**Hand-over after the visit to the regional fire training centre**

The brigades want a small tracked firefighting robot. It goes into halls, car parks and tunnels where crews can't stand, pulls its hose in and throws water from a remotely aimed monitor. We expect to build 40 a year.

**Getting in**
- At most 750 mm wide, for 800 mm doors.
- At most 1,550 mm long with the hose uncoupled, and 1,000 mm high at any aim.
- At most 350 kg.
- 50 mm free under the body, a 130 mm step, and a dry 20° ramp with the hose empty. It must also hold on that ramp after a stop.
- At least 4.5 km/h.

**Water**
- Supply through the brigade's 75 mm hose with Storz B couplings (DIN 14308).
- 2,000 l/min at 10 bar; the waterway must stand 16 bar.
- Jet and fog. Aim 25° to each side, and from level to 70° up.
- Its own jet must never tip it over.
- A filled hose line drags with up to 1.9 kN on level ground.

**Heat and wet**
- It works close to flames, in smoke and falling water: IP65.
- It must keep itself wetted with the jet shut, and also when its electrics are dead.

**Use**
- 2.5 hours on battery at a mean of 1.2 kW.
- Driven by radio with video, and by cable where radio fails.
- 700 N of kit on the deck.
- A dead robot with locked tracks must be towable from behind with 2.5 kN.

**Who makes it**
A builder of special vehicles, with sheet-metal, welding, machining, painting, electrical and assembly shops. Outside suppliers offer castings, forgings, mouldings, extrusions, printed parts, heat treatment, plating, circuit boards and the usual catalogue parts.

**Design reasoning**

**What the jet and the hose demand**

At 10 bar water leaves at √(2 × 10⁶ / 1,000) = 44.7 m/s. With 33.3 kg/s the reaction is 1.49 kN, nearly half the weight of the 339 kg robot. The hose drags with 1.9 kN. These two forces settle the layout more than the driving does.

**Decisions**

1. **Monitor low on the nose.** The tilt axis lies 608 mm above the floor, so a level jet tips the robot back with 1.49 × 0.608 = 0.91 kNm. Without ballast, but with water in the pipes, the robot weighs 3.22 kN and holds 3.22 × 0.375 = 1.2 kNm about the rear idlers, with the centre of gravity estimated 375 mm ahead of them. On the deck amidships the same monitor would have its tilt axis near 840 mm. That gives 1.25 kNm, and this robot would go over.

2. **Pressure follows stability.** I want the weight to hold 1.5 times the jet's moment. A pressure sensor, the monitor's elevation and an inclinometer therefore throttle the main valve. Without ballast a level jet on level ground would get only 8.8 bar. The full 10 bar would be allowed from about 5° of elevation, because the reaction then also presses the robot down. So 18 kg of ballast, a 90 × 40 mm flat bar 650 mm long, is welded into the bumper, 0.94 m ahead of the idlers. It adds 0.17 kNm and allows 10 bar for a level jet too: (1.2 + 0.17) / 0.91 = 1.5, if weighing confirms the centre of gravity. It costs mass at every door and ramp.

3. **Wedge-shaped tracks.** The front sprocket's axle is 154 mm up, the rear idler's 120 mm. With idler-sized wheels at both ends, a 130 mm step would reach above the front axle, and its edge would no longer help to lift the robot. The upper body rises forward by 8° to clear the large sprocket, whose belt tops out at 307 mm, yet stays low at the rear. The bumper's underside is 178 mm up, so the belts meet the step first.

4. **Drives geared for the hose.** Each side has a 2 kW, 48 V motor and a 28:1 bevel-helical gearbox. 6.4 Nm × 28 × 0.94 = 168 Nm, which at the 133.7 mm pitch radius gives 1.26 kN per belt and 2.5 kN together. A 20:1 box would be faster but pull only 1.8 kN, less than the hose. At 3,000 rpm the robot does 5.4 km/h. At the 336 Nm peak the 35 mm shaft of 42CrMo4 sees 16 × 336,000 / (π × 35³) = 40 MPa in torsion, before the keyway's notch effect. Bending by the belt, and the life of the two 6207 bearings, must still be worked out. Spring-applied brakes of 12 Nm hold 336 Nm at each sprocket.

5. **A 65 mm waterway from tail to nose.** 2,000 l/min runs at 10 m/s through 65 mm. A 50 mm bore would mean 17 m/s and nearly three times the losses in the bends. The pipe is stainless 304, 76.1 × 2.9 mm. At 16 bar its hoop stress is 1.6 × 70.3 / (2 × 2.9) = 19 MPa. A DN80 butterfly valve sits at the inlet.

6. **The jet passes through both monitor axes.** The pipe loops out to one side and back, so pan, tilt and jet lines cross in one point. The reaction then has no lever on either drive. A straight stack with the nozzle beside the axis would put 1.49 kN on an offset. Each axis has a 2.4 Nm gearmotor on a 60:1 self-locking worm: 2.4 × 60 × 0.43 = 62 Nm. The nozzle's weight with its water needs about 8.5 kg × 9.81 × 0.15 m = 13 Nm, and the rest is for the seals. Two 6916 bearings per swivel guide the spindle, and the upper one takes the water's thrust, 4.8 kN at 10 bar on the 78 mm seal bore. At 16 bar it is 7.6 kN, but so slim a bearing stands only a quarter of its static rating, about 5 kN, so a stronger one must replace it.

7. **Nozzle.** A fixed baffle leaves a ring of about 760 mm², and 0.0333 / 44.7 asks for 745 mm² before losses, so the baffle may have to stand further out. A 400 N actuator slides the outer sleeve 20 mm between jet and fog.

8. **Cooling that needs no power.** The spray is tapped ahead of the main valve, through a solenoid valve that is open when dead. A tap behind the main valve would run dry with the jet shut. Ten nozzles wet the sides, rear and front.

9. **Hose on a trolley.** A leader hose runs to a four-castor trolley, where the supply hose couples on. The supply hose's coupling and first bend thus stay well behind the belts.

10. **Energy and control.** 48 V × 66 Ah = 3.17 kWh, or 2.6 h at 1.2 kW. A key switch selects radio or tether. The stop circuit drops the drive contactor, closes the brakes and cuts the monitor's motion, while video stays on.

**Making 40 a year**

- Hull, lid, arches and plates are mostly laser-cut and bent, which needs no tools of their own. The hull is S235: 6 mm tub sides, mostly 3 mm sheet elsewhere. A cast hull would need large patterns for 40 pieces.
- The track outriggers and the monitor's base flange are milled after welding, since welding pulls them out of line.
- Shafts, hubs, flanges and the nozzle's body, sleeve and baffle are turned. The swivel housings are milled from block.
- The toothed fog ring is printed in nylon powder. The twelve road-wheel tyres make 480 a year, enough for a simple rubber mould.
- Bought: belts, motors, gearboxes, brakes, bearings, worm wheels, valves, couplings, hoses, battery, controllers, lamps, cameras and radio.

**Cables and hoses**

- Monitor cables cross pan and tilt in free loops inside fire sleeve.
- Cables from the arches plug into sealed couplers in the lid, so arches and lid come off.
- Motors and encoders have cables of their own; those of encoders are screened.

**Assembly and service**

1. Weld and pressure-test the waterway on the bench, weld it into the hull, weld the ballast into the bumper and cap it, mill, then coat.
2. Fit valves, inlet and hitch.
3. Fit gearboxes, shafts and sprockets, then motors, track frames and belts.
4. Build the monitor up on its flange.
5. Fit plates, controllers and looms, and torque every lug.
6. Close the lid and fit hoops and arches.
7. Lower the battery through the 470 × 340 mm hatch and plug it in. The fuses are reached the same way.
8. Couple leader hose and trolley.

**Check against the brief**

| Target | Verdict |
|---|---|
| Width 750 mm | Met: 674 over the fenders |
| Length 1,550 mm | Met: about 1,390 at the worst aim |
| Height 1,000 mm | Met: about 900, nozzle raised |
| Mass 350 kg | Estimated 348 with ballast, hose and trolley; to be weighed, and the hull lightened, as 2 kg won't cover an estimate's error |
| 50 mm under the body | Met: 60 at the rear skid |
| Step 130 mm | Robot to be tested; trolley misses it |
| Ramp 20° | Pull met: 1.17 kN needed, 2.5 available; grip of 0.37 to be tested |
| Hold on the ramp | Brakes met: 2.5 kN per belt; grip to be tested |
| 4.5 km/h | Met: 5.4 |
| 2,000 l/min at 10 bar | Missed on slippery floors: 3 bar, about 1,100 l/min. Elsewhere allowed at any aim on level ground; flow to be tested |
| No tipping | Factor 1.5 by ballast and control; to be tested. Missed if the valve sticks open at 16 bar: 1.6 × 0.91 = 1.46 kNm against 1.37, so the inlet needs a mechanical pressure limiter |
| 16 bar | Pipe met: 19 MPa, yield about 200; missed by the upper swivel bearings; swivels and joints to be tested |
| Jet and fog | To be tested |
| Aim | Met: 30° each way, 0 to 80° |
| Hose drag 1.9 kN | Drives met; missed on a wet floor, dry grip to be tested |
| IP65 | To be tested |
| Close to flames | Not shown: the heat that belts, hoses and battery stand under the spray must be worked out, then tested |
| Self-wetting | Met by layout with the hose filled; coverage to be tested |
| 2.5 h | 2.6 only if the battery is drained fully, 2.4 with a tenth kept back: missed, so it needs 70 Ah; to be tested |
| Radio, video and cable | Provided; range to be tested |
| Deck 700 N | Strength met when spread: from side frame to side frame, 700 × 516 / 8 over 384 × 3² / 6 gives 78 MPa, and our softest sheet yields at 160; kit along the middle line doubles it, so the plate needs a stiffener; sag to be tested |
| Tow 2.5 kN | 313 N on average on eight M6 screws, more on the worst; locked belts slide only if friction stays under 2.5 / 3.33 = 0.75, else they need slide shoes; pull to be tested |

**Weak spots**

- Dragging the full hose needs a friction of 1.9 / 3.33 = 0.57, which a wet floor won't give. Even 350 kg would need 1.9 / 3.43 = 0.55, so I ask the brigades: may the hose go in empty where it's wet? The robot then has no cooling spray until the hose is filled, which must happen before it gets near the flames.
- Standing against a level jet at 10 bar needs 1.49 / 3.33 = 0.45. On foam the robot slides and can hit someone behind it, and the main valve, at 10° a second, shuts too slowly to catch it. So nobody may stand behind the robot while it throws, and the controller starts with a limit of 3 bar for slippery floors, which needs 0.3 × 1.49 / 3.33 = 0.13. The operator lifts it only where the floor isn't slippery. Whether foam leaves that much grip is to be tested.
- The trolley clears the floor by only 28 mm and rolls on 80 mm castors, so rubble can stop it. A 130 mm step will. Runners that reach ahead of the hose joint and turn up higher than that must replace the castors; their slope is to be found by trials at the step, and their drag is to be measured. The castors weigh 1.7 kg, so the runners may weigh 350 - 348 + 1.7 = 3.7 kg at most, less what the other changes add, if weighing confirms the 348 kg.

The model that follows has no runners yet, and I won't release it without them, the other changes named above, the test on foam and the brigades' answer.

design.py (build123d, millimetres) builds the pieces and their assembly, and ends with product, the parts list, where each made piece names the folder of its shop programs. Its other words: bodies: what moves as one, the first standing still; joins: how the copies of a body hold; joints: a tree, each at 0 in the pose drawn; stops: copies that meet at the end of a range; couples: gears, screws, belts and cables; rolls: how it runs on the floor; cables: drawn only; order: each copy with the way it comes from, and how far; show: about six seconds of the product at work; along: threaded on before the wire is fixed; carries: the load of its use; yearly: how many are made in a year; spec: the ratings, loads, sizes and flows of such a product; drives: what moves each axis; tools: tool points with their payload; harnesses: wires and cables with their ends, holds and runs, cut to length. Part 1 of 6:

FILE: design.py
"""Compact tracked firefighting robot. x to the right, y forward, z up; millimetres and degrees."""

import math

from build123d import *


def sin(angle):
    return math.sin(math.radians(angle))


def cos(angle):
    return math.cos(math.radians(angle))


def polar(r, angles):
    return [(r * cos(a), r * sin(a)) for a in angles]


def bolt_circle(d, count, first=0.0):
    return polar(d / 2, [first + 360 * k / count for k in range(count)])


def grid(us, vs):
    return [(u, v) for u in us for v in vs]


def corners(w, h, at=(0, 0)):
    return grid((at[0] - w / 2, at[0] + w / 2), (at[1] - h / 2, at[1] + h / 2))


def pair(w, at=(0, 0)):
    return [(at[0] - w / 2, at[1]), (at[0] + w / 2, at[1])]


def symmetric(half):
    """The right half of an outline, completed by its mirror image."""
    return half + [(-p[0], *p[1:]) for p in reversed(half)]


def both_ends(half):
    """The upper half of a turned profile, completed by its mirror image."""
    return half + [(d, -z) for d, z in reversed(half)]


LEFT, RIGHT = SIDES = (-1, 1)
SEAT_GRIP, SHAFT_GRIP, SLIP = 0.02, 0.01, 0.02  # fits: N7 under outer rings, k6 under inner rings that turn, g6 where a piece is slid on
CLEAR = {3: 3.4, 4: 4.5, 5: 5.5, 6: 6.6, 8: 9, 10: 11, 12: 13.5, 16: 18}

# Upper body. Its sizes count from the lower edge of the rear face, along the rake.
RAKE, BODY_Z = 8, 270
BODY = Pos(0, 0, BODY_Z) * Rot(RAKE, 0, 0)
SHEET, BEND_R = 3, 4
EDGE_BREAK = 0.3  # on the cut edges that a hand meets; they are drawn square
WELD_PLAY = 0.3  # at each end of the crossbar, whose bolts draw the free tails of the tub in
WELD_GAP = 0.15  # round a pipe or flange that locates a plate
PIPE_FLOAT, PIPE_COLLAR_T, PIPE_COLLAR_LAND = 2, 4, 8  # round the other pipes in that plate, whose holes a loose collar closes
BOX_X, BOX_L, BOX_H, BOX_SILL = 313, 780, 201, 167
RECESS_X, RECESS_L = 89, 150
FOAM, GASKET, SPACER_D = 3, 2, 8  # closed-cell EPDM foam, squeezed by a third until its cover sits on the spacers
RUBBER, RUBBER_GAP = 2, 1.6  # solid EPDM under sockets, tail lamps and front camera, squeezed by a fifth
NUT_HOLE = {3: 4.25, 4: 5.4, 5: 6.4, 6: 8.8}  # for self-clinching blind nuts, which keep the hull closed
LID_FRAME_T, LID_FRAME_X, LID_FRAME_W, LID_FRAME_REAR = 6, 258, 28, 34
LID_FOAM, LID_GAP, LID_SPACER_D = 6, 4, 10  # 2 of squeeze takes up the warp of the weldment
LID_SEAT = BOX_H + LID_FRAME_T
LID_Z = LID_SEAT + LID_GAP + SHEET
LID_OVER, RIM_H, NOTCH_X = 8, 25, 79
LID_SCREWS = pair(596, (0, 22))
LID_SCREWS += grid((-103, 103), (76, 164)) + [(0, 164)] + grid((-276, 276), (225, 370, 515, 766)) + pair(184, (0, 766))
FLOAT, WIDE_WASHER = {5: 9, 6: 10}, {5: (15, 5.3, 2), 6: (17, 6.4, 3)}  # holes over welded bosses, and their DIN 7349 washers
HATCH_W, HATCH_L, HATCH_Y = 470, 340, 370
DECK_W, DECK_L, DECK_T = 516, 384, 3
DECK_SCREWS = grid((-247, 247), (HATCH_Y - 150, HATCH_Y, HATCH_Y + 150)) + corners(120, 362, (0, HATCH_Y))
RIB_L, RIB_W, RIB_H, RIB_PITCH = 24, 3, 1.5, 30
DECK_RIBS = [((i - 7.5) * RIB_PITCH, (j - 5.5) * RIB_PITCH, 45 if (i + j) % 2 else -45) for i in range(16) for j in range(12)]
FENDER_L, FENDER_H, FENDER_W, FENDER_WEB, FENDER_Z = 750, 58, 24, 10, 37
FENDER_SCREWS = (-330, -110, 110, 330)
FENDER_SECTION = both_ends([(0, -FENDER_H / 2), (FENDER_W - 4, -FENDER_H / 2), (FENDER_W, 4 - FENDER_H / 2), (FENDER_W, -9), (FENDER_WEB, -7)])
LEDGE_W, LEDGE_T, SIDE_SCREW_AT = 15, 5, (690, 106)
BREATHER_AT = (127, 17)  # at the low end of each box floor

# Rear face
COVER_AT, COVER_W, COVER_SCREWS, COVER_HOLE = (243, 132), 90, 70, 50
COVER_TIPS, KNOB_H = (38, 22), 26
BUTTONS = [(-142, 161), (-142, 119), (-142, 70)]
STOP_AT, BUTTON_HOLE = (140, 155), 22.3  # IEC 60947-5-1 panel hole
ISOLATOR_AT, ISOLATOR_SCREWS, ISOLATOR_HOLE = (138, 83), 66, 40
TAIL_LAMP_AT, TAIL_LAMP_FLANGE, TAIL_LAMP_SCREWS = (141, 25), (72, 26), 56
HITCH_Z, HITCH_T, HITCH_AT, SNAP_AT, SNAP_L = 81, 12, (0, -32), (18, -4, 210), 46
HITCH_EYE_Z, HITCH_RING_D, HITCH_STUD_L = 33, 10, 18
HITCH_SCREWS, HITCH_CHEEK_L, HITCH_CHEEK_Z = [(13, 21), (13, 37), (126, 21), (126, 58)], 138, 11
HITCH_SHIM, HITCH_SADDLE = 1.5, 90  # the shims are picked from 0.5 to 2.5 to suit the welded recess

# Arches, hoops and spray rail
ARCH_X, ARCH_TOP_X, ARCH_IN_X = 312, 277, 263
ARCH_TOP, ARCH_SHOULDER, ARCH_FOOT = 410, 367, 282
SHOULDER_SLOPE = math.degrees(math.atan2(ARCH_TOP - 8 - ARCH_SHOULDER, ARCH_X - ARCH_TOP_X - 4))
REAR_ARCH_Y, REAR_ARCH_L, REAR_ARCH_SOFFIT = 55, 120, 325
FRONT_ARCH_Y, FRONT_ARCH_L, FRONT_ARCH_SOFFIT = 565, 150, 349
BAR_W, BAR_H, BAR_WALL, BAR_ACCESS = 50, 30, 3, 16
BAR_X, BAR_Y = ARCH_X - BAR_W / 2, REAR_ARCH_Y + REAR_ARCH_L
BAR_L = FRONT_ARCH_Y - BAR_Y
HOOP_YS, HOOP_D, HOOP_WALL, HOOP_R, HOOP_X, HOOP_TOP, HOOP_LEAN = (105, 635), 42.4, 2.9, 85, 246, 366, 12
HOOP_FOOT_T, HOOP_SCREW_X, HOOP_SCREWS, LUG_T, LUG_REACH = 8, 272, (-22, 22), 8, 92
HOOP_BOSS_D = 16
LAMP_X, LAMP_Z, LAMP_SCREWS, LEAD_HOLE = 199, 376, 104, 12
CAMERA_Z, CAMERA_W, CAMERA_H, CAMERA_FLANGE, CAMERA_SCREWS = 374, 52, 32, (74, 44), (63, 34)
FRONT_CAMERA_AT = (250, 150)  # in the front panel, from where it sees past the monitor
PUCK_AT, PUCK_HOLE, WHIP_AT, WHIP_HOLE = (219, 116), 20.5, (-48, 140), 10.5
RECEIVER_SCREWS, ROOF_SCREWS = [(-200, 396), (-200, 368), (-109, 382)], pair(92, (39, 156))
AERIAL_WAY = (-274, 299)  # the whip's cable runs to the receiver inside the left side bar
RAIL_D, RAIL_WALL, RAIL_R, RAIL_X, RAIL_Y, RAIL_Z = 18, 1.5, 60, 296, 42, 239
TEE_X, TEE_YS, TEE_STOP = 124, (160, 440, 720), 6
CLAMP_H, CLAMP_FOOT_T, CLAMP_SCREWS, CLAMP_X, CLAMP_YS = 37, 8, 27, 94, (300, 570)
FEED_X, FEED_Y, FEED_END = 42, 815, (-262, 785, 303)
FRONT_RAIL_Y, FRONT_RAIL_TURN, FRONT_RAIL_L = 800, 57, 90  # it ends ahead of the front panel and points at the monitor
LID_COUPLERS, COAX_COUPLERS, LID_BLANKS = [(-138, 160), (-190, 690), (-150, 690), (138, 160)], [(168, 164), (230, 164)], pair(390, (0, 64))
COUPLER_HOLE, COAX_HOLE, COUPLER_H, COAX_H = 16.3, 6.5, 20, 11
FRONT_GLANDS = [(-235, 34), (200, 34)]
BULKHEAD_GLANDS, VENT_AT, GLAND_HOLE, SMALL_GLAND_HOLE = [(72, 150), (100, -120)], (-40, 135), 20.5, 12.5

# Tub
TUB_X, TUB_T, TUB_Z, FLOOR_T = 165, 6, 76, 4
TUB_OUT = TUB_X + TUB_T
TAIL_Y, FLOOR_Y, TAIL_BOLT_AT = -20, 30, (36, 256)
CHIN_Y, THROAT_Y, NOSE_Y, NOSE_Z = 835, 890, 1020, 185  # the chin lies inside the belts' outline, so that they meet a step first
BILGE_AT, BILGE_THREAD = (0, 215), 14
BUMPER_L, BUMPER_W, BUMPER_H, BUMPER_WALL, BUMPER_Z = 660, 50, 100, 3, 228
BALLAST_L, BALLAST_W, BALLAST_H = 650, 40, 90  # 18 kg, which lets the weight hold 1.5 times the moment of a level jet at 10 bar
CROSSBAR, CROSSBAR_WALL, CROSSBAR_AT, CROSSBAR_END_T = 40, 3, (3, 156), 10
CROSSBAR_SCREW_AT = (-76, 165)
SKID_L, SKID_H, SKID_Z, SKID_STRIP_T, SKID_BOLT_X, SKID_LUG_Z = 374, 25, 68, 8, 179, 129

# Waterway: DN65 pipe, DN80 PN16 flanges (EN 1092-1), short-radius weld elbows
PIPE_D, PIPE_WALL, ELBOW_R, WATERWAY = 76.1, 2.9, 63.5, 65
PIPE_BORE = PIPE_D - 2 * PIPE_WALL
INLET_Z, VALVE_Y, VALVE_L = -48, 63, 46
FLANGE_D, FLANGE_T, FLANGE_NECK, FLANGE_BOLTS = 200, 16, 4, bolt_circle(160, 8, 22.5)
NIPPLE_L, G_THREAD, G_PITCH, G_LENGTH = 150, 75.2, 2.309, 22  # G 2 1/2, ISO 228
NIPPLE_D, DRAIN_AT, DRAIN_THREAD, DRAIN_PITCH = 84, 72, 13.16, 1.337  # G 1/4, ISO 228
TAP_AT, TAP_THREAD = 36, 16.66  # G 3/8, ISO 228: the cooling spray is drawn off ahead of the main valve
SPOT_FACE_D, SPOT_FACE_X = 28, 40  # ISO 1179-1: the flat seats on which the drain cock and the spray's stud seal
SPRAY_VALVE_X, SPRAY_VALVE_Y, SPRAY_VALVE_L, LINE_WALL, LINE_R = 133, 88, 108, 3, 36
PIPE_Y, PIPE_Z = tuple((BODY * Pos(0, VALVE_Y + VALVE_L / 2 + FLANGE_T + FLANGE_NECK, INLET_Z)).position)[1:]
PEDESTAL_T, PEDESTAL_LAP = 8, 4
PEDESTAL_Z = PIPE_Z + ELBOW_R + FLANGE_NECK
NOSE_TOP = PEDESTAL_Z + PEDESTAL_LAP - PEDESTAL_T
PEDESTAL_Y = BOX_L / cos(RAKE) - (NOSE_TOP - BODY_Z) * sin(RAKE) / cos(RAKE)
RISER_D, RISER_L, RISER_SPIGOT, PORT_THREAD, PORT_PITCH, PORT_L = 26, 45, 18, 18, 1.5, 18  # ISO 9974-1 port for the pressure sensor
UNION_Z, UNION_L, UNION_GRIP = 355, 48, 17  # ISO 8434-1, 18L
TROLLEY_AT, TROLLEY_T, TROLLEY_SPAN, CASTOR_H, CASTOR_AT = (-48, -1340, 88), 6, 160, 108, (145, 125)
TROLLEY_RIB_T, RIB_SCREW_XS, TROLLEY_PIPE_D, HOOD_T = 10, (134, 160), 84, 4
TROLLEY_NECK = TROLLEY_SPAN / 2 + TROLLEY_RIB_T + 8
RIB_SCREWS = grid(RIB_SCREW_XS, [s * (TROLLEY_SPAN + TROLLEY_RIB_T) / 2 for s in SIDES])

# Tracks: rubber belt 130 x 60 x 34
TRACK_X, TRACK_W, TRACK_PITCH, TRACK_LINKS = 262, 130, 60, 34
BELT_T, TREAD_H, CORD_DEPTH, HORN_H = 12, 13, 5, 16
HORN = [(8, 31, 26, -4), (13, 28.5, 12, HORN_H)]  # flanks, length and height at root and tip: 1.5 of play between the road wheels
TOOTH_H, TOOTH_LEAD, TOOTH_TAPER, IDLER_LEAD = 11, 5.5, 30, (2, 6)  # teeth and idler rim taper, to find their way between the horns
TEETH, SPROCKET_T, IDLER_R, IDLER_Y = 14, 15, 95, 105
SPROCKET_R = TEETH * TRACK_PITCH / (2 * math.pi) - CORD_DEPTH
SPROCKET_Y = 756
SPROCKET_Z, IDLER_Z = SPROCKET_R + BELT_T + TREAD_H, IDLER_R + BELT_T + TREAD_H
WEDGE = 2 * math.degrees(math.atan2(SPROCKET_Z - IDLER_Z, SPROCKET_Y - IDLER_Y))
WHEEL_D, WHEEL_HUB_D, WHEEL_IN, WHEEL_OUT, WHEEL_SEAT, WHEEL_YS = 100, 84, 31, 62, 40, (235, 395, 555)
WHEEL_Z, WHEEL_BEARING_D = BELT_T + TREAD_H + WHEEL_D / 2, 47 - SEAT_GRIP
FRAME_IN, FRAME_T, AXLE_D, WASHER_T = 22, 6, 20, 3
FRAME_OUT = FRAME_IN + FRAME_T
OUTRIGGERS, SPIGOT_D, SPIGOT_L, FRAME_WASHER_T = [(315, 105), (475, 105), (385, 188), (560, 188)], 20, 2.8, 6
OUTRIGGER_D, OUTRIGGER_L, OUTRIGGER_PILOT, OUTRIGGER_TAPPED = 40, TRACK_X - FRAME_OUT - TUB_OUT, SPIGOT_D - 0.2, 32
SLIDE_RISE, SLIDE_BACK, SLIDE_AHEAD, BLOCK_AT, BLOCK_T = 15, 15, 35, 174, 15
FRAME_TAIL, FRAME_TAIL_H = 42, 54  # it stays inside the horns with the idler drawn right in
FORK_L, FORK_T, FORK_H, FORK_TIP, KEEPER_AT, KEEPER_T = 104, 5, 45, 22, 149, 5
HOUSING_BOLTS, HOUSING_SPIGOT, HOUSING_PILOT, HUB_BOLTS = bolt_circle(110, 6, 30), 86, 4, bolt_circle(88, 6)
SHAFT_D, SHAFT_SEATS, SHAFT_BEARING_W, SHAFT_KEYS, HUB_END = 35, (7, 44), 17, (-55, 94), 121  # from the tub's inner face
SHAFT_SEAT_D, SHAFT_END_D = SHAFT_D + SHAFT_GRIP, SHAFT_D - SLIP
KEY_W, KEY_L, KEY_DEPTH, KEY_RISE = 10, 45, 5, 3.3  # DIN 6885
SPROCKET_AT = TRACK_X - SPROCKET_T / 2 - TUB_X
GEARBOX_W, GEARBOX_L, GEAR_RATIO, MOTOR_L, BRAKE_L, MOTOR_SCREWS = 110, 125, 28, 190, 45, corners(86, 86)

PAN_Y, PAN, TILT, PAN_RANGE, TILT_RANGE = 930, -9, 19, (-30, 30), (0, 80)
PAN_WORM, TILT_WORM = 100, 10
SWIVEL_D, SWIVEL_H, COVER_H, SPINDLE_H, SEAL_D, SPINDLE_D = 148, 64, 78, 89, 78, 80
COVER_RIM = COVER_H - 6  # the screw heads lie below the path of the limit bolt
SWIVEL_BOLTS = polar(68.5, (52, 103, 154, -154, -103, -52))
HEAD_D, HEAD_PCD = 124, 106
HEAD_BOLTS = polar(HEAD_PCD / 2, (60, 120, -120, -60))
BASE_D, BASE_T, HEAD_T, SPINDLE_TIP, LIMIT_Z = 156, 12, 8, 4.5, 84
SWIVEL_BEARING_D, SWIVEL_BEARING_W = 110 - SEAT_GRIP, 16
BASE_SEAL, BASE_SEAL_H, COVER_SEAL, COVER_SEAL_H, FACE_CORD = 88, 2.3, 114, 2.6, 3
GALLERY_D, WEEP_D, GREASE_Y = 102, 2.4, -34  # what passes the spindle's seal drains off below the bearings
STOP_BLOCK_T, STOP_BLOCK_END, OVERRUN = 20, 140, 2  # a stop bolt that stands 140 degrees from the worm, either way, has 2 left to the block
STOP_BOLTS = [(-STOP_BLOCK_END, STOP_BLOCK_END - (high - low)) for low, high in (PAN_RANGE, TILT_RANGE)]
STOP_SCREWS, COVER_BOLTS = SWIVEL_BOLTS[2:4], SWIVEL_BOLTS[:2] + SWIVEL_BOLTS[4:]
SPINDLE_KEY_Z, SPINDLE_KEY_W, SPINDLE_KEY_L, SPINDLE_KEY_DEPTH = 47, 8, 20, 4
LOWER_SEAT, CHAMBER_Z, CHAMBER_D, UPPER_SEAT, GEAR_Z, GEAR_W = 17, 33, 127.5, 58, 35.5, 17
GALLERY_Z = LOWER_SEAT - 2.5
MODULE, GEAR_TEETH, WORM_D, WORM_L, BACKLASH, GEAR_RIM_D = 2, 60, 24, 36, 0.25, 126.4
LEAD_ANGLE = math.degrees(math.asin(MODULE / WORM_D))
WORM_LEAD = math.pi * MODULE / cos(LEAD_ANGLE)
GEAR_D = MODULE * GEAR_TEETH / cos(LEAD_ANGLE)
WORM_X, WORM_Z, WORM_BORE, WORM_BOX_X, WORM_BOX_Y = (GEAR_D + WORM_D) / 2, GEAR_Z + GEAR_W / 2, 32 - SEAT_GRIP / 2, 96, 64
WORM_SCREWS, SENSOR_SCREWS, SENSOR_Z = corners(34, 28), pair(24, (0, 16)), 85
REFERENCE_IN, REFERENCE_OUT = 30, 7  # the reference switch is locked with its face 1 off the head of the limit bolt
CROSS_PIPE_L = SPINDLE_H + BASE_T + HEAD_T + 2 * FLANGE_NECK
NH_THREAD, NH_PITCH, OUTLET_NECK, OUTLET_L = 77.9, 3.387, 24, 50  # 2 1/2 inch NH, NFPA 1963
BARREL_D, SLEEVE_D, SLEEVE_AT, NOZZLE_L, STROKE, COLLAR_AT = 90, 112, 104, 216, 20, 62
EAR_X, EAR_T, EAR_HOLES, SPIDER_T, STEM_THREAD_L = 75, 5, bolt_circle(101, 12, 45), 15, 17
EAR_SCREWS = EAR_HOLES[::3]
GUIDES, GUIDE_W, GUIDE_D, GUIDE_ROOT, LOCK_AT = (108, 165), 6, 89.9, 86.9, 36
RING_D, RING_AT, RING_TEETH = 142, 192, 20

# Inside the upper body
BATTERY_W, BATTERY_L, BATTERY_H, BATTERY_Z, BATTERY_RAIL_W = 330, 330, 175, 13, 20
BATTERY_SCREWS = corners(354, 260, (0, HATCH_Y))
BOSS_H, PLATE_T = 7, 6
PLATE_Z = SHEET + BOSS_H + PLATE_T
SIDE_PLATE_AT, SIDE_PLATE = (239, 345), (92, 470)
DRIVE_PLATE_AT, DRIVE_PLATE = (0, 668), (512, 160)
SIDE_PLATE_SCREWS, DRIVE_PLATE_SCREWS = {s: corners(44, 448, (-12 * s, 0)) for s in SIDES}, corners(480, 138)
CONTROL_BOARD, CONTROL_BOARD_Y, ROUTER_Y = (88, 220), -100, 125
MONITOR_BOARD, BOARD_T, STANDOFF_H = (150, 100), 1.6, 12
CONTROL_POSTS = grid((-39, 39), (-105, 0, 105))
MONITOR_POSTS = grid((-70, 0, 70), (-45, 45))
CONTACTOR_Y, CONVERTER_Y, CONTROLLER_X, CHARGE_DIODE_AT = 165, -20, 175, (33, -125)
ROUTER_SCREWS, CONVERTER_SCREWS, FUSE_SCREWS = corners(80, 70), corners(76, 80), corners(46, 50)
BRIDGE_AT, BRIDGE_W, BRIDGE_L, BRIDGE_H, BRIDGE_FOOT = (-15, -19), 62, 252, 114, 26  # it holds all fuses and the minus post up under the hatch
BRIDGE_SCREWS = corners(40, BRIDGE_L + 34)
CHARGE_FUSE_Y, FUSE_Y, POST_Y, AUX_FUSE_Y = -96, -30, 52, 99
AUX_FUSE_SCREWS, AUX_FUSE_H, FUSE_STUDS, STUD_Z = [(0, -20), (0, 20)], 22, [(0, -32), (0, 32)], 30
CONTACTOR_SCREWS, CONTROLLER_SCREWS = pair(68), corners(148, 96)


# Features


def block(x0, x1, y0, y1, z0, z1, r=0, mode=Mode.ADD):
    """A box between those faces, its upright edges rounded by r."""
    slab([(x0, y0, r), (x1, y0, r), (x1, y1, r), (x0, y1, r)], z0, z1, mode=mode)


def outline(points, on=Plane.XY):
    """A closed sketch through (u, v) or (u, v, corner radius)."""
    with BuildSketch(on, mode=Mode.PRIVATE) as sketch:
        Polygon(*[p[:2] for p in points], align=None)
        for u, v, r in (p for p in points if len(p) == 3 and p[2]):
            fillet(sketch.vertices().sort_by_distance((u, v, 0))[0], r)
    return sketch.sketch


def slab(points, w0, w1, on=Plane.XY, mode=Mode.ADD):
    extrude(outline(points, on.offset(w0)), amount=w1 - w0, dir=on.z_dir, mode=mode)


def rod(d, w0, w1, at=((0, 0),), on=Plane.XY, mode=Mode.ADD):
    with BuildSketch(on.offset(w0), mode=Mode.PRIVATE) as sketch:
        with Locations(*at):
            Circle(d / 2)
    extrude(sketch.sketch, amount=w1 - w0, dir=on.z_dir, mode=mode)


def bore(d, w0, w1, at=((0, 0),), on=Plane.XY):
    rod(d, w0, w1, at, on, Mode.SUBTRACT)


def slot(length, width, w0, w1, at=(0, 0), angle=0, on=Plane.XY, mode=Mode.SUBTRACT):
    with BuildSketch(on.offset(w0), mode=Mode.PRIVATE) as sketch:
        with Locations(at):
            SlotOverall(length, width, rotation=angle)
    extrude(sketch.sketch, amount=w1 - w0, dir=on.z_dir, mode=mode)


def hexagon(flats, w0, w1, on=Plane.XY, mode=Mode.ADD):
    slab(bolt_circle(flats / cos(30), 6), w0, w1, on, mode)


def turned(profile, mode=Mode.ADD):
    """Revolves (diameter, z) or (diameter, z, corner radius) about z."""
    revolve(outline([(p[0] / 2, *p[1:]) for p in profile], Plane.XZ), Axis.Z, mode=mode)


def ring(outer, inner, z0, z1, edge=0.5):
    """A turned ring with its edges broken."""
    turned([(inner + 2 * edge, z0), (outer - 2 * edge, z0), (outer, z0 + edge), (outer, z1 - edge),
            (outer - 2 * edge, z1), (inner + 2 * edge, z1), (inner, z1 - edge), (inner, z0 + edge)])


def folded(line, t=SHEET, r=BEND_R):
    """The section of a sheet that lies to the left of a line and is bent to inner radius r at its corners."""
    points = [Vector(*p) for p in line]
    ways = [(b - a).normalized() for a, b in zip(points, points[1:])]
    near, far = [], []
    for p, a, b in zip(points, ways[:1] + ways, ways + ways[-1:]):
        turn = a.cross(b).Z
        radii = (0, 0) if abs(turn) < 1e-9 else (r + t, r) if turn > 0 else (r, r + t)
        q = p + Vector(-a.Y - b.Y, a.X + b.X) * (t / (1 + a.dot(b)))
        near.append((p.X, p.Y, radii[0]))
        far.append((q.X, q.Y, radii[1]))
    return near + far[::-1]


def swept(path, d, wall=0):
    """A rod or tube along a path."""
    with BuildSketch(Plane(path @ 0, z_dir=path % 0), mode=Mode.PRIVATE) as sketch:
        Circle(d / 2)
        if wall:
            Circle(d / 2 - wall, mode=Mode.SUBTRACT)
    sweep(sketch.sketch, path)


def bent(points, r, d, wall=0):
    with BuildLine(mode=Mode.PRIVATE) as path:
        FilletPolyline(*points, radius=r)
    swept(path.wire(), d, wall)


def box_tube(w, h, wall, length):
    """Hollow section about z."""
    block(-w / 2, w / 2, -h / 2, h / 2, -length / 2, length / 2, r=wall + 1)
    block(wall - w / 2, w / 2 - wall, wall - h / 2, h / 2 - wall, -length / 2, length / 2, r=1, mode=Mode.SUBTRACT)


def raked(y, z):
    """A point of the upper body in the side view."""
    return tuple((BODY * Pos(0, y, z)).position)[1:]


SIDE = Plane.YZ  # u = y, v = z, depth along +x
BACK = Plane.XZ  # u = x, v = z, depth along -y


# Hull: one MAG weldment


def make_tub_side():
    skid_top = SKID_Z + SKID_H
    with BuildPart() as p:
        slab([(TAIL_Y, skid_top), (FLOOR_Y, skid_top), (FLOOR_Y, TUB_Z), (CHIN_Y, TUB_Z, 10), (THROAT_Y, NOSE_Z, 6), (NOSE_Y, NOSE_Z, 10), (NOSE_Y, NOSE_TOP),
              (PEDESTAL_Y, NOSE_TOP), raked(BOX_L, 0), raked(12, 0), (16, 190, 8), (TAIL_Y, 180, 8)], -TUB_T / 2, TUB_T / 2, SIDE)
        bore(HOUSING_SPIGOT + 0.3, -TUB_T, TUB_T, [(SPROCKET_Y, SPROCKET_Z)], SIDE)
        bore(CLEAR[10], -TUB_T, TUB_T, [(SPROCKET_Y + v, SPROCKET_Z + u) for u, v in HOUSING_BOLTS] + [CROSSBAR_AT], SIDE)
        bore(SPIGOT_D + 0.3, -TUB_T, TUB_T, OUTRIGGERS, SIDE)
        bore(8, -TUB_T, TUB_T, [TAIL_BOLT_AT], SIDE)
    return p.part


def make_tub_floor():
    with BuildPart() as p:
        slab(folded([(FLOOR_Y, TUB_Z), (CHIN_Y, TUB_Z), (THROAT_Y, NOSE_Z), (NOSE_Y, NOSE_Z), (NOSE_Y, NOSE_TOP)], FLOOR_T, 6), -TUB_X, TUB_X, SIDE)
        bore(BILGE_THREAD, TUB_Z, TUB_Z + FLOOR_T, [BILGE_AT])
    return p.part


def make_bulkhead():
    foot = (TUB_Z + FLOOR_T - BODY_Z - RECESS_L * sin(RAKE)) / cos(RAKE)
    pipe = (PIPE_Z - BODY_Z - (RECESS_L + SHEET / 2) * sin(RAKE)) / cos(RAKE)
    with BuildPart() as p:
        slab(symmetric([(TUB_X, foot), (TUB_X, 0), (RECESS_X, 0), (RECESS_X, BOX_H)]), -SHEET, 0, BACK)
        bore(PIPE_D + 1.4, -SHEET, 0, [(0, pipe)], BACK)
        bore(RAIL_D + 2 * WELD_GAP, -SHEET, 0, [(SPRAY_VALVE_X, INLET_Z)], BACK)
        bore(SMALL_GLAND_HOLE, -SHEET, 0, BULKHEAD_GLANDS + [VENT_AT], BACK)
    return p.part


def make_pedestal():
    """It drops over the welded waterway, and the base flange alone locates it."""
    with BuildPart() as p:
        block(-TUB_OUT, TUB_OUT, PEDESTAL_Y, NOSE_Y, 0, PEDESTAL_T)
        bore(BASE_D + 2 * WELD_GAP, 0, PEDESTAL_T, [(0, PAN_Y)])
        bore(RISER_D + 2 * PIPE_FLOAT, 0, PEDESTAL_T, [(0, FEED_Y)])
        bore(RAIL_D + 2 * PIPE_FLOAT, 0, PEDESTAL_T, [(FEED_X, FEED_Y)])
    return p.part


def make_pipe_collar():
    """It settles where the riser stands, and the long spray line gives to suit."""
    width = RISER_D + 2 * PIPE_COLLAR_LAND
    with BuildPart() as p:
        slot(FEED_X + width, width, 0, PIPE_COLLAR_T, (FEED_X / 2, 0), mode=Mode.ADD)
        bore(RISER_D + 2 * WELD_GAP, 0, PIPE_COLLAR_T)
        bore(RAIL_D + 2 * WELD_GAP, 0, PIPE_COLLAR_T, [(FEED_X, 0)])
    return p.part


def camera_seat(at, wall, hole=3):
    slab([(at[0] + u, at[1] + v, 3) for u, v in symmetric([(CAMERA_W / 2, -CAMERA_H / 2), (CAMERA_W / 2, CAMERA_H / 2)])], *wall, BACK, Mode.SUBTRACT)
    bore(hole, *wall, corners(*CAMERA_SCREWS, at), BACK)


def make_front_panel():
    foot = (NOSE_TOP - BODY_Z - BOX_L * sin(RAKE)) / cos(RAKE)
    with BuildPart() as p:
        slab(symmetric([(TUB_X, foot), (TUB_X, 0), (BOX_X, 0, 7), (BOX_X, BOX_H)]), 0, SHEET, BACK)
        bore(GLAND_HOLE, 0, SHEET, FRONT_GLANDS, BACK)
        camera_seat(FRONT_CAMERA_AT, (0, SHEET), NUT_HOLE[3])
    return p.part


def make_right_box():
    with BuildPart() as p:
        slab(folded([(BOX_SILL, 0), (BOX_X, 0), (BOX_X, BOX_H)]), SHEET - BOX_L, -SHEET, BACK)
        slab([(RECESS_X + SHEET, SHEET, BEND_R), (BOX_SILL, SHEET), (BOX_SILL, RECESS_L + SHEET), (RECESS_X + SHEET, RECESS_L + SHEET)], 0, SHEET)
        bore(NUT_HOLE[6], BOX_X - SHEET, BOX_X, [(FENDER_L / 2 + y, FENDER_Z) for y in FENDER_SCREWS] + [SIDE_SCREW_AT], SIDE)
        bore(SMALL_GLAND_HOLE, 0, SHEET, [BREATHER_AT])
    return p.part


def make_left_box():
    with BuildPart() as p:
        mirror(make_right_box(), Plane.YZ)
    return p.part


def rear_panel(side):
    """The rear face of a side box, with the cheek of the recess bent onto it."""
    section = folded([(RECESS_X, RECESS_L + SHEET), (RECESS_X, 0), (BOX_X, 0)])
    cover, lamp = (side * COVER_AT[0], COVER_AT[1]), (side * TAIL_LAMP_AT[0], TAIL_LAMP_AT[1])
    slab([(side * x, y, r) for x, y, r in section], 0, BOX_H)
    bore(NUT_HOLE[6], -RECESS_X - SHEET, RECESS_X + SHEET, HITCH_SCREWS, SIDE)
    bore(COVER_HOLE, -SHEET, 0, [cover], BACK)
    bore(NUT_HOLE[5], -SHEET, 0, corners(COVER_SCREWS, COVER_SCREWS, cover), BACK)
    bore(LEAD_HOLE, -SHEET, 0, [lamp], BACK)
    bore(NUT_HOLE[4], -SHEET, 0, pair(TAIL_LAMP_SCREWS, lamp), BACK)


def make_left_panel():
    with BuildPart() as p:
        rear_panel(LEFT)
        bore(BUTTON_HOLE, -SHEET, 0, BUTTONS, BACK)
    return p.part


def make_right_panel():
    with BuildPart() as p:
        rear_panel(RIGHT)
        bore(BUTTON_HOLE, -SHEET, 0, [STOP_AT], BACK)
        bore(ISOLATOR_HOLE, -SHEET, 0, [ISOLATOR_AT], BACK)
        bore(CLEAR[5], -SHEET, 0, corners(ISOLATOR_SCREWS, ISOLATOR_SCREWS, ISOLATOR_AT), BACK)
    return p.part


def lid_ring(t):
    """A flat ring that follows the top of all walls."""
    x, y = RECESS_X + LID_FRAME_W, RECESS_L + LID_FRAME_W
    slab(symmetric([(RECESS_X, RECESS_L), (RECESS_X, 0, 7), (BOX_X, 0), (BOX_X, BOX_L)]), 0, t)
    slab(symmetric([(x, y, 8), (x, LID_FRAME_REAR, 8), (LID_FRAME_X, LID_FRAME_REAR, 25), (LID_FRAME_X, BOX_L - LID_FRAME_W, 8)]), 0, t, mode=Mode.SUBTRACT)


def make_lid_frame():
    """The seat of the lid's seal, and the footing of the hoops."""
    with BuildPart() as p:
        lid_ring(LID_FRAME_T)
        bore(NUT_HOLE[5], 0, LID_FRAME_T, LID_SCREWS)
        bore(HOOP_BOSS_D + 0.2, 0, LID_FRAME_T, HOOP_SCREW_SPOTS)
    return p.part


def make_hoop_boss():
    under = -LID_GAP - LID_FRAME_T
    with BuildPart() as p:
        turned([(0, -26), (20, -26), (22, -25), (22, under), (HOOP_BOSS_D, under), (HOOP_BOSS_D, -0.5), (HOOP_BOSS_D - 1, 0), (0, 0)])
        bore(8, -19, 0)
    return p.part


def make_ledge():
    with BuildPart() as p:
        Box(LEDGE_W, LEDGE_T, FENDER_L)
    return p.part


def make_bumper():
    with BuildPart() as p:
        box_tube(BUMPER_H, BUMPER_W, BUMPER_WALL, BUMPER_L)
        bore(6, BUMPER_H / 2 - BUMPER_WALL, BUMPER_H / 2, [(0, -300), (0, 300)], SIDE)  # drains
    return p.part


def make_bumper_cap():
    with BuildPart() as p:
        block(-BUMPER_H / 2, BUMPER_H / 2, -BUMPER_W / 2, BUMPER_W / 2, 0, SHEET, r=4)
    return p.part


def make_ballast():
    """It lies against the bumper's front wall, clear of the drains, and is welded at both ends before the caps go on."""
    with BuildPart() as p:
        Box(BALLAST_H, BALLAST_W, BALLAST_L)
    return p.part


OUTRIGGER_ROOT = [(0, -5), (SPIGOT_D - 2, -5), (SPIGOT_D, -4), (SPIGOT_D, 0), (OUTRIGGER_D, 0)]


def make_outrigger():
    """Shoulder, pilot and thread of a side's four are milled in the welded hull, in one set-up, square to the seat of the drive."""
    end, tip = OUTRIGGER_L, OUTRIGGER_L + SPIGOT_L
    with BuildPart() as p:
        turned(OUTRIGGER_ROOT + [(OUTRIGGER_D, end - 1), (OUTRIGGER_D - 2, end), (OUTRIGGER_PILOT, end), (OUTRIGGER_PILOT, tip - 0.5), (OUTRIGGER_PILOT - 1, tip), (0, tip)])
        bore(12, tip - OUTRIGGER_TAPPED, tip)
    return p.part


def make_battery_rail():
    with BuildPart() as p:
        Box(BATTERY_RAIL_W, BATTERY_L, BATTERY_Z - SHEET, align=(Align.CENTER, Align.CENTER, Align.MIN))
        bore(6, 0, BATTERY_Z, [(0, y - HATCH_Y) for x, y in BATTERY_SCREWS[:2]])
    return p.part


def make_plate_boss():
    with BuildPart() as p:
        turned([(5, 0), (16, 0), (16, BOSS_H - 0.5), (15, BOSS_H), (5, BOSS_H)])
    return p.part


LOOM_BAR, LOOM_BAR_D, LOOM_BAR_R = [(-80, 0, 0), (-80, 0, 21), (80, 0, 21), (80, 0, 0)], 5, 8


def make_loom_bar():
    with BuildPart() as p:
        bent(LOOM_BAR, LOOM_BAR_R, LOOM_BAR_D)
    return p.part


def make_skid_lug():
    end = SKID_L / 2 - SKID_BOLT_X
    with BuildPart() as p:
        slab([(TUB_OUT - SKID_BOLT_X, -18), (end, -18, 10), (end, 18, 10), (TUB_OUT - SKID_BOLT_X, 18)], 0, TUB_T)
        bore(8.5, 0, TUB_T)
    return p.part


# Bolted to the hull


def make_crossbar():
    with BuildPart() as p:
        box_tube(CROSSBAR, CROSSBAR, CROSSBAR_WALL, 2 * (TUB_X - WELD_PLAY - CROSSBAR_END_T))
        bore(6, 0, CROSSBAR, [(CROSSBAR_AT[1] - CROSSBAR_SCREW_AT[1], CROSSBAR_SCREW_AT[0])], BACK)
    return p.part


def make_crossbar_end():
    with BuildPart() as p:
        block(-CROSSBAR / 2, CROSSBAR / 2, -CROSSBAR / 2, CROSSBAR / 2, 0, CROSSBAR_END_T, r=4)
        bore(10, 0, CROSSBAR_END_T)
    return p.part


def make_skid_bar():
    with BuildPart() as p:
        box_tube(SKID_H, CROSSBAR, CROSSBAR_WALL, SKID_L)
        bore(CLEAR[8], -SKID_H, SKID_H, [(0, -SKID_BOLT_X), (0, SKID_BOLT_X)], SIDE)
    return p.part


def make_skid_strip():
    with BuildPart() as p:
        block(-SKID_L / 2, SKID_L / 2, -CROSSBAR / 2, CROSSBAR / 2, 0, SKID_STRIP_T, r=10)
        bore(8, 0, SKID_STRIP_T, pair(2 * SKID_BOLT_X))
    return p.part


def make_fender():
    with BuildPart() as p:
        slab(FENDER_SECTION, -FENDER_L / 2, FENDER_L / 2)
        bore(SPACER_D, 0, FENDER_WEB, [(0, z) for z in FENDER_SCREWS], SIDE)
    return p.part


def make_lid():
    x, y0, y1, back = BOX_X + LID_OVER, -LID_OVER, BOX_L + LID_OVER, BEND_R + SHEET + 2
    top, low = LID_Z, LID_Z - RIM_H
    with BuildPart() as p:
        block(back - x, x - back, y0 + back, y1 - back, top - SHEET, top)
        slab(folded([(x, low), (x, top), (x - back, top)]), y0 + back, y1 - back, Plane(x_dir=(1, 0, 0), z_dir=(0, -1, 0), origin=(0, y0 + y1, 0)))
        slab(folded([(back - x, top), (-x, top), (-x, low)]), back - y1, -y0 - back, BACK)
        slab(folded([(y1, low), (y1, top), (y1 - back, top)]), back - x, x - back, SIDE)
        slab(folded([(y0 + back, top), (y0, top), (y0, low)]), back - x, x - back, SIDE)
        block(-NOTCH_X, NOTCH_X, y0 - 10, RECESS_L - LID_OVER, low, top, r=5, mode=Mode.SUBTRACT)
        block(-HATCH_W / 2, HATCH_W / 2, HATCH_Y - HATCH_L / 2, HATCH_Y + HATCH_L / 2, low, top, r=4, mode=Mode.SUBTRACT)
        bore(7, top - SHEET, top, LID_SCREWS)
        bore(NUT_HOLE[5], top - SHEET, top, DECK_SCREWS)
        bore(CLEAR[10], top - SHEET, top, HOOP_SCREW_SPOTS)
        bore(COUPLER_HOLE, top - SHEET, top, LID_COUPLERS)
        bore(COAX_HOLE, top - SHEET, top, COAX_COUPLERS)
        bore(GLAND_HOLE, top - SHEET, top, LID_BLANKS)
    return p.part


def make_lid_gasket():
    with BuildPart() as p:
        lid_ring(LID_FOAM)
        bore(LID_SPACER_D, 0, LID_FOAM, LID_SCREWS)
        bore(HOOP_BOSS_D, 0, LID_FOAM, HOOP_SCREW_SPOTS)
    return p.part


def make_deck_gasket():
    with BuildPart() as p:
        block(-DECK_W / 2, DECK_W / 2, -DECK_L / 2, DECK_L / 2, 0, FOAM)
        block(-HATCH_W / 2, HATCH_W / 2, -HATCH_L / 2, HATCH_L / 2, 0, FOAM, r=4, mode=Mode.SUBTRACT)
        bore(SPACER_D, 0, FOAM, [(x, y - HATCH_Y) for x, y in DECK_SCREWS])
    return p.part


def make_camera_gasket():
    with BuildPart() as p:
        camera_flange(RUBBER)
        block(-CAMERA_W / 2, CAMERA_W / 2, -CAMERA_H / 2, CAMERA_H / 2, 0, RUBBER, r=3, mode=Mode.SUBTRACT)
    return p.part


def make_socket_gasket():
    with BuildPart() as p:
        socket_flange(RUBBER)
        bore(COVER_HOLE, 0, RUBBER)
    return p.part


def make_lamp_gasket():
    with BuildPart() as p:
        tail_lamp_flange(RUBBER)
        bore(LEAD_HOLE, 0, RUBBER)
    return p.part


def make_tread_plate():
    with BuildPart() as rib:
        with BuildSketch():
            Rectangle(RIB_L + 2 * RIB_H, RIB_W + 2 * RIB_H)
        extrude(amount=RIB_H, taper=45)
    with BuildPart() as p:
        block(-DECK_W / 2, DECK_W / 2, -DECK_L / 2, DECK_L / 2, 0, DECK_T)
        bore(CLEAR[5], 0, DECK_T, [(x, y - HATCH_Y) for x, y in DECK_SCREWS])
        for z, mode in ((DECK_T, Mode.ADD), (0, Mode.SUBTRACT)):
            with Locations(*[Pos(x, y, z) * Rot(0, 0, a) for x, y, a in DECK_RIBS]):
                add(rib.part, mode=mode)
    return p.part


# Arches, hoops and spray rail


def arch(length, soffit, face):
    """A channel bent from one sheet, with legs and sloped shoulders; the lamps sit in the wall at y = face."""
    slab(folded([(length, ARCH_FOOT), (length, ARCH_TOP), (0, ARCH_TOP), (0, ARCH_FOOT)]), -ARCH_X, ARCH_X, SIDE)
    slab(symmetric([(ARCH_IN_X, soffit, 6), (ARCH_IN_X, ARCH_FOOT), (ARCH_X, ARCH_FOOT, 4), (ARCH_X, ARCH_SHOULDER, 7),
                    (ARCH_TOP_X + 4, ARCH_TOP - 8), (ARCH_TOP_X + 4, ARCH_TOP)]), -length, 0, BACK, Mode.INTERSECT)
    wall = (-face - SHEET, -face)
    lamps = pair(2 * LAMP_X, (0, LAMP_Z))
    bore(LEAD_HOLE, *wall, lamps, BACK)
    bore(NUT_HOLE[4], *wall, [at for lamp in lamps for at in pair(LAMP_SCREWS, lamp)], BACK)


def make_rear_arch():
    with BuildPart() as p:
        arch(REAR_ARCH_L, REAR_ARCH_SOFFIT, 0)
        camera_seat((0, CAMERA_Z), (-SHEET, 0))
        bore(LEAD_HOLE, -REAR_ARCH_L, SHEET - REAR_ARCH_L, [AERIAL_WAY], BACK)
        bore(PUCK_HOLE, ARCH_TOP - SHEET, ARCH_TOP, pair(2 * PUCK_AT[0], (0, PUCK_AT[1] - REAR_ARCH_Y)))
        bore(WHIP_HOLE, ARCH_TOP - SHEET, ARCH_TOP, [(WHIP_AT[0], WHIP_AT[1] - REAR_ARCH_Y)])
        bore(NUT_HOLE[4], ARCH_TOP - SHEET, ARCH_TOP, shifted(ROOF_SCREWS, 0, -REAR_ARCH_Y))
    return p.part


def make_front_arch():
    with BuildPart() as p:
        arch(FRONT_ARCH_L, FRONT_ARCH_SOFFIT, FRONT_ARCH_L - SHEET)
        bore(CLEAR[4], -SHEET, 0, RECEIVER_SCREWS, BACK)
        bore(LEAD_HOLE, -SHEET, 0, [AERIAL_WAY], BACK)
    return p.part


def arch_end(length):
    slab(folded([(ARCH_X, ARCH_FOOT + 4), (ARCH_X, ARCH_SHOULDER), (ARCH_TOP_X + 4, ARCH_TOP - 8)]), SHEET - length / 2, length / 2 - SHEET, BACK)


def make_rear_arch_end():
    with BuildPart() as p:
        arch_end(REAR_ARCH_L)
        shoulder = Plane((ARCH_X, 0, ARCH_SHOULDER), x_dir=(0, 1, 0), z_dir=(sin(SHOULDER_SLOPE), 0, cos(SHOULDER_SLOPE)))
        slab(symmetric([(REAR_ARCH_L / 2 - 13, 18, 3), (REAR_ARCH_L / 2 - 13, 60)]), -SHEET - 1, 1, shoulder, Mode.SUBTRACT)
    return p.part


def make_front_arch_end():
    with BuildPart() as p:
        arch_end(FRONT_ARCH_L)
    return p.part


def make_side_bar():
    reach = BAR_L / 2 - (HOOP_YS[0] + LUG_REACH - BAR_Y)
    with BuildPart() as p:
        box_tube(BAR_W, BAR_H, BAR_WALL, BAR_L)
        bore(CLEAR[8], 0, BAR_H, [(0, -reach), (0, reach)], BACK)
        bore(BAR_ACCESS, -BAR_H, 0, [(0, -reach), (0, reach)], BACK)
    return p.part


HOOP_FOOT_Z = LID_Z + HOOP_FOOT_T
HOOP_END_Z = HOOP_FOOT_Z - 6  # as bent; both legs are then milled off in one plane, so that their whole rims stand on the feet


def hoop_leg(z):
    """How far out the middle of a leg lies at that height."""
    return HOOP_X - (z - HOOP_FOOT_Z) * sin(HOOP_LEAN) / cos(HOOP_LEAN)


HOOP = [(s * hoop_leg(z), 0, z) for s, z in ((LEFT, HOOP_END_Z), (LEFT, HOOP_TOP), (RIGHT, HOOP_TOP), (RIGHT, HOOP_END_Z))]
HOOP_SCREW_SPOTS = [(s * HOOP_SCREW_X, y + dy) for y in HOOP_YS for s in SIDES for dy in HOOP_SCREWS]


def make_hoop():
    with BuildPart() as p:
        bent(HOOP, HOOP_R, HOOP_D, HOOP_WALL)
        split(bisect_by=Plane.XY.offset(HOOP_FOOT_Z))
    return p.part


def make_hoop_foot():
    x = HOOP_SCREW_X - HOOP_X
    with BuildPart() as p:
        slab([(-30, -32, 28), (x + 10, -32, 10), (x + 10, 32, 10), (-30, 32, 28)], 0, HOOP_FOOT_T)
        bore(CLEAR[8], 0, HOOP_FOOT_T, [(x, y) for y in HOOP_SCREWS])
        bore(CLEAR[8], 0, HOOP_FOOT_T)  # vents the tube for welding
    return p.part


def make_hoop_lug():
    leg = hoop_leg(ARCH_FOOT - LUG_T / 2)
    with BuildPart() as p:
        slab([(leg + 4, -38), (BAR_X + 18, -38, 10), (BAR_X + 18, LUG_REACH + 15, 10), (BAR_X - 18, LUG_REACH + 15, 10), (BAR_X - 18, 38, 5), (leg + 4, 38)], -LUG_T / 2, LUG_T / 2)
        bore(15, -LUG_T, LUG_T, [(HOOP_SCREW_X, y) for y in HOOP_SCREWS])  # the way in for the foot's screws and their driver
        bore(HOOP_D + 2.8, -LUG_T, LUG_T, [(leg, 0)])
        bore(8, -LUG_T, LUG_T, [(BAR_X, LUG_REACH)])
    return p.part


RAIL_CORNER = [(TEE_X + TEE_STOP, RAIL_Y, 0), (RAIL_X, RAIL_Y, 0), (RAIL_X, TEE_YS[0] - TEE_STOP, 0)]
REAR_RAIL_L, SIDE_RAIL_L = 2 * (TEE_X - TEE_STOP), TEE_YS[1] - TEE_YS[0] - 2 * TEE_STOP
CLAMP_PLACES = [Pos(s * CLAMP_X, RAIL_Y, LID_Z) for s in SIDES] + [Pos(s * RAIL_X, y, LID_Z) * Rot(0, 0, 90) for s in SIDES for y in CLAMP_YS]
CLAMP_SCREW_PLACES = [at * Pos(0, s * CLAMP_SCREWS / 2, CLAMP_H) for at in CLAMP_PLACES for s in SIDES]
RISER_Z = PIPE_Z + PIPE_D / 2
FEED_R = 40
FEED_PIPE = [(FEED_X, FEED_Y, UNION_Z + UNION_L / 2 - UNION_GRIP), (FEED_X, FEED_Y, 565), (FEED_X, *raked(*FEED_END[1:])), (FEED_END[0], *raked(*FEED_END[1:]))]
LINE_Z = 268  # beside the main pipe, where it leaves the way up free for the drives
SPRAY_LINE = [(SPRAY_VALVE_X, *raked(y, INLET_Z)) for y in (SPRAY_VALVE_Y + SPRAY_VALVE_L / 2 - UNION_GRIP, 205)]
SPRAY_LINE += [(FEED_X, 300, LINE_Z), (FEED_X, FEED_Y, LINE_Z), (FEED_X, FEED_Y, UNION_Z - UNION_L / 2 + UNION_GRIP)]
FRONT_RAIL_END = Pos(RAIL_X, FRONT_RAIL_Y, 0) * Rot(0, 0, 90 + FRONT_RAIL_TURN) * Pos(FRONT_RAIL_L, 0, 0)
FRONT_RAIL = [(RAIL_X, TEE_YS[2] + TEE_STOP, 0), (RAIL_X, FRONT_RAIL_Y, 0), tuple(FRONT_RAIL_END.position)]


def make_clamp_foot():
    with BuildPart() as p:
        block(-12, 12, -19, 19, 0, CLAMP_FOOT_T, r=3)
        bore(5, 0, CLAMP_FOOT_T, [(0, s * CLAMP_SCREWS / 2) for s in SIDES])
    return p.part


def rail_tube(length):
    rod(RAIL_D, -length / 2, length / 2)
    bore(RAIL_D - 2 * RAIL_WALL, -length / 2, length / 2)


def make_rear_rail():
    with BuildPart() as p:
        rail_tube(REAR_RAIL_L)
    return p.part


def make_side_rail():
    with BuildPart() as p:
        rail_tube(SIDE_RAIL_L)
    return p.part


def make_rail_corner():
    with BuildPart() as p:
        bent(RAIL_CORNER, RAIL_R, RAIL_D, RAIL_WALL)
    return p.part

def make_front_rail():
    with BuildPart() as p:
        bent(FRONT_RAIL, RAIL_R, RAIL_D, RAIL_WALL)
    return p.part


def make_spray_line():
    """It crosses the hull in one piece, from the spray valve behind the bulkhead to the union over the pedestal."""
    with BuildPart() as p:
        bent(SPRAY_LINE, LINE_R, RAIL_D, LINE_WALL)
    return p.part


def make_feed_pipe():
    with BuildPart() as p:
        bent(FEED_PIPE, FEED_R, RAIL_D, RAIL_WALL)
    return p.part


# Waterway


def make_pipe_flange(hole=CLEAR[16]):
    with BuildPart() as p:
        turned([(PIPE_BORE + 1, 0), (FLANGE_D - 2, 0), (FLANGE_D, 1), (FLANGE_D, FLANGE_T - 1), (FLANGE_D - 2, FLANGE_T), (PIPE_D, FLANGE_T),
                (PIPE_D, FLANGE_T + FLANGE_NECK), (PIPE_BORE, FLANGE_T + FLANGE_NECK), (PIPE_BORE, 0.5)])
        bore(hole, 0, FLANGE_T, FLANGE_BOLTS)
    return p.part


def make_tapped_flange():
    """Ahead of the valve no spanner would reach a nut, so the bolts screw into this flange."""
    return make_pipe_flange(16)


MAIN_PIPE_L = PAN_Y - ELBOW_R - PIPE_Y


def make_main_pipe():
    with BuildPart() as p:
        rod(PIPE_D, -MAIN_PIPE_L, 10, on=BACK)
        bore(PIPE_BORE, -MAIN_PIPE_L, 10, on=BACK)
        split(bisect_by=Plane((0, 0, 0), z_dir=(0, cos(RAKE), sin(RAKE))))
        bore(RISER_SPIGOT, 0, PIPE_D, [(0, FEED_Y - PIPE_Y)])
    return p.part


RISER_BLANK = [(12, -3), (RISER_SPIGOT - 0.2, -3), (RISER_SPIGOT - 0.2, 0), (RISER_D, 0), (RISER_D, RISER_L - 1), (RISER_D - 2, RISER_L), (12, RISER_L)]


def make_riser():
    floor, core = RISER_L - PORT_L, PORT_THREAD - PORT_PITCH
    with BuildPart() as p:
        turned(RISER_BLANK)
        turned([(0, floor - 0.3 * core), (core, floor), (PORT_THREAD, floor), (PORT_THREAD, RISER_L), (0, RISER_L)], Mode.SUBTRACT)
    return p.part


def male_thread(d, pitch, z0, z1):
    """The outline of a thread from its relief at the shoulder z0 to its chamfered tip z1."""
    root = round(d - 1.4 * pitch, 1)
    return [(root, z0), (root, z0 + 5), (d, z0 + 5), (d, z1 - (d - root) / 2), (root, z1)]


def make_inlet_nipple():
    neck = NIPPLE_L - G_LENGTH
    with BuildPart() as p:
        turned([(WATERWAY, 0), (PIPE_D, 0), (NIPPLE_D, 6), (NIPPLE_D, neck), *male_thread(G_THREAD, G_PITCH, neck, NIPPLE_L), (WATERWAY, NIPPLE_L)])
        bore(SPOT_FACE_D, SPOT_FACE_X, NIPPLE_D, [(0, DRAIN_AT), (0, TAP_AT)], SIDE)
        bore(DRAIN_THREAD, 0, 50, [(0, DRAIN_AT)], SIDE)
        bore(TAP_THREAD, 0, 50, [(0, TAP_AT)], SIDE)
    return p.part


HITCH = symmetric([(HITCH_SHIM - RECESS_X, HITCH_CHEEK_L), (HITCH_SHIM - RECESS_X, -34), (-61, -60)])


def make_hitch_block():
    with BuildPart() as p:
        slab(folded(HITCH, FLOOR_T, 6), -16, HITCH_Z - HITCH_T)
        for s in SIDES:
            slab([(s * 36, -16), (s * 50, HITCH_CHEEK_Z), (s * 100, HITCH_CHEEK_Z), (s * 100, -16)], -HITCH_CHEEK_L, 70, BACK, Mode.SUBTRACT)
            bore(14, -10, 10, on=Plane((s * 74, -47, 58), z_dir=(s * 26, HITCH_SHIM - 28, 0)))
        bore(HITCH_SADDLE, 50, 70, [(0, INLET_Z)], BACK)
        bore(14, 50, 70, pair(78, (0, 58)), BACK)
        bore(CLEAR[6], -RECESS_X, RECESS_X, HITCH_SCREWS, SIDE)
    return p.part


def make_hitch_top():
    with BuildPart() as p:
        slab([(x, min(y, -8), 10 if y < 0 else 2) for x, y in HITCH], 0, HITCH_T)
        bore(12, 0, HITCH_T, [HITCH_AT])
    return p.part


def make_hitch_shim():
    top = HITCH_Z - HITCH_T
    with BuildPart() as p:
        slab([(y, z, 3) for y, z in ((5, HITCH_CHEEK_Z), (HITCH_CHEEK_L, HITCH_CHEEK_Z), (HITCH_CHEEK_L, top), (5, top))], -HITCH_SHIM / 2, HITCH_SHIM / 2, SIDE)
        bore(CLEAR[8], -HITCH_SHIM, HITCH_SHIM, HITCH_SCREWS, SIDE)
    return p.part
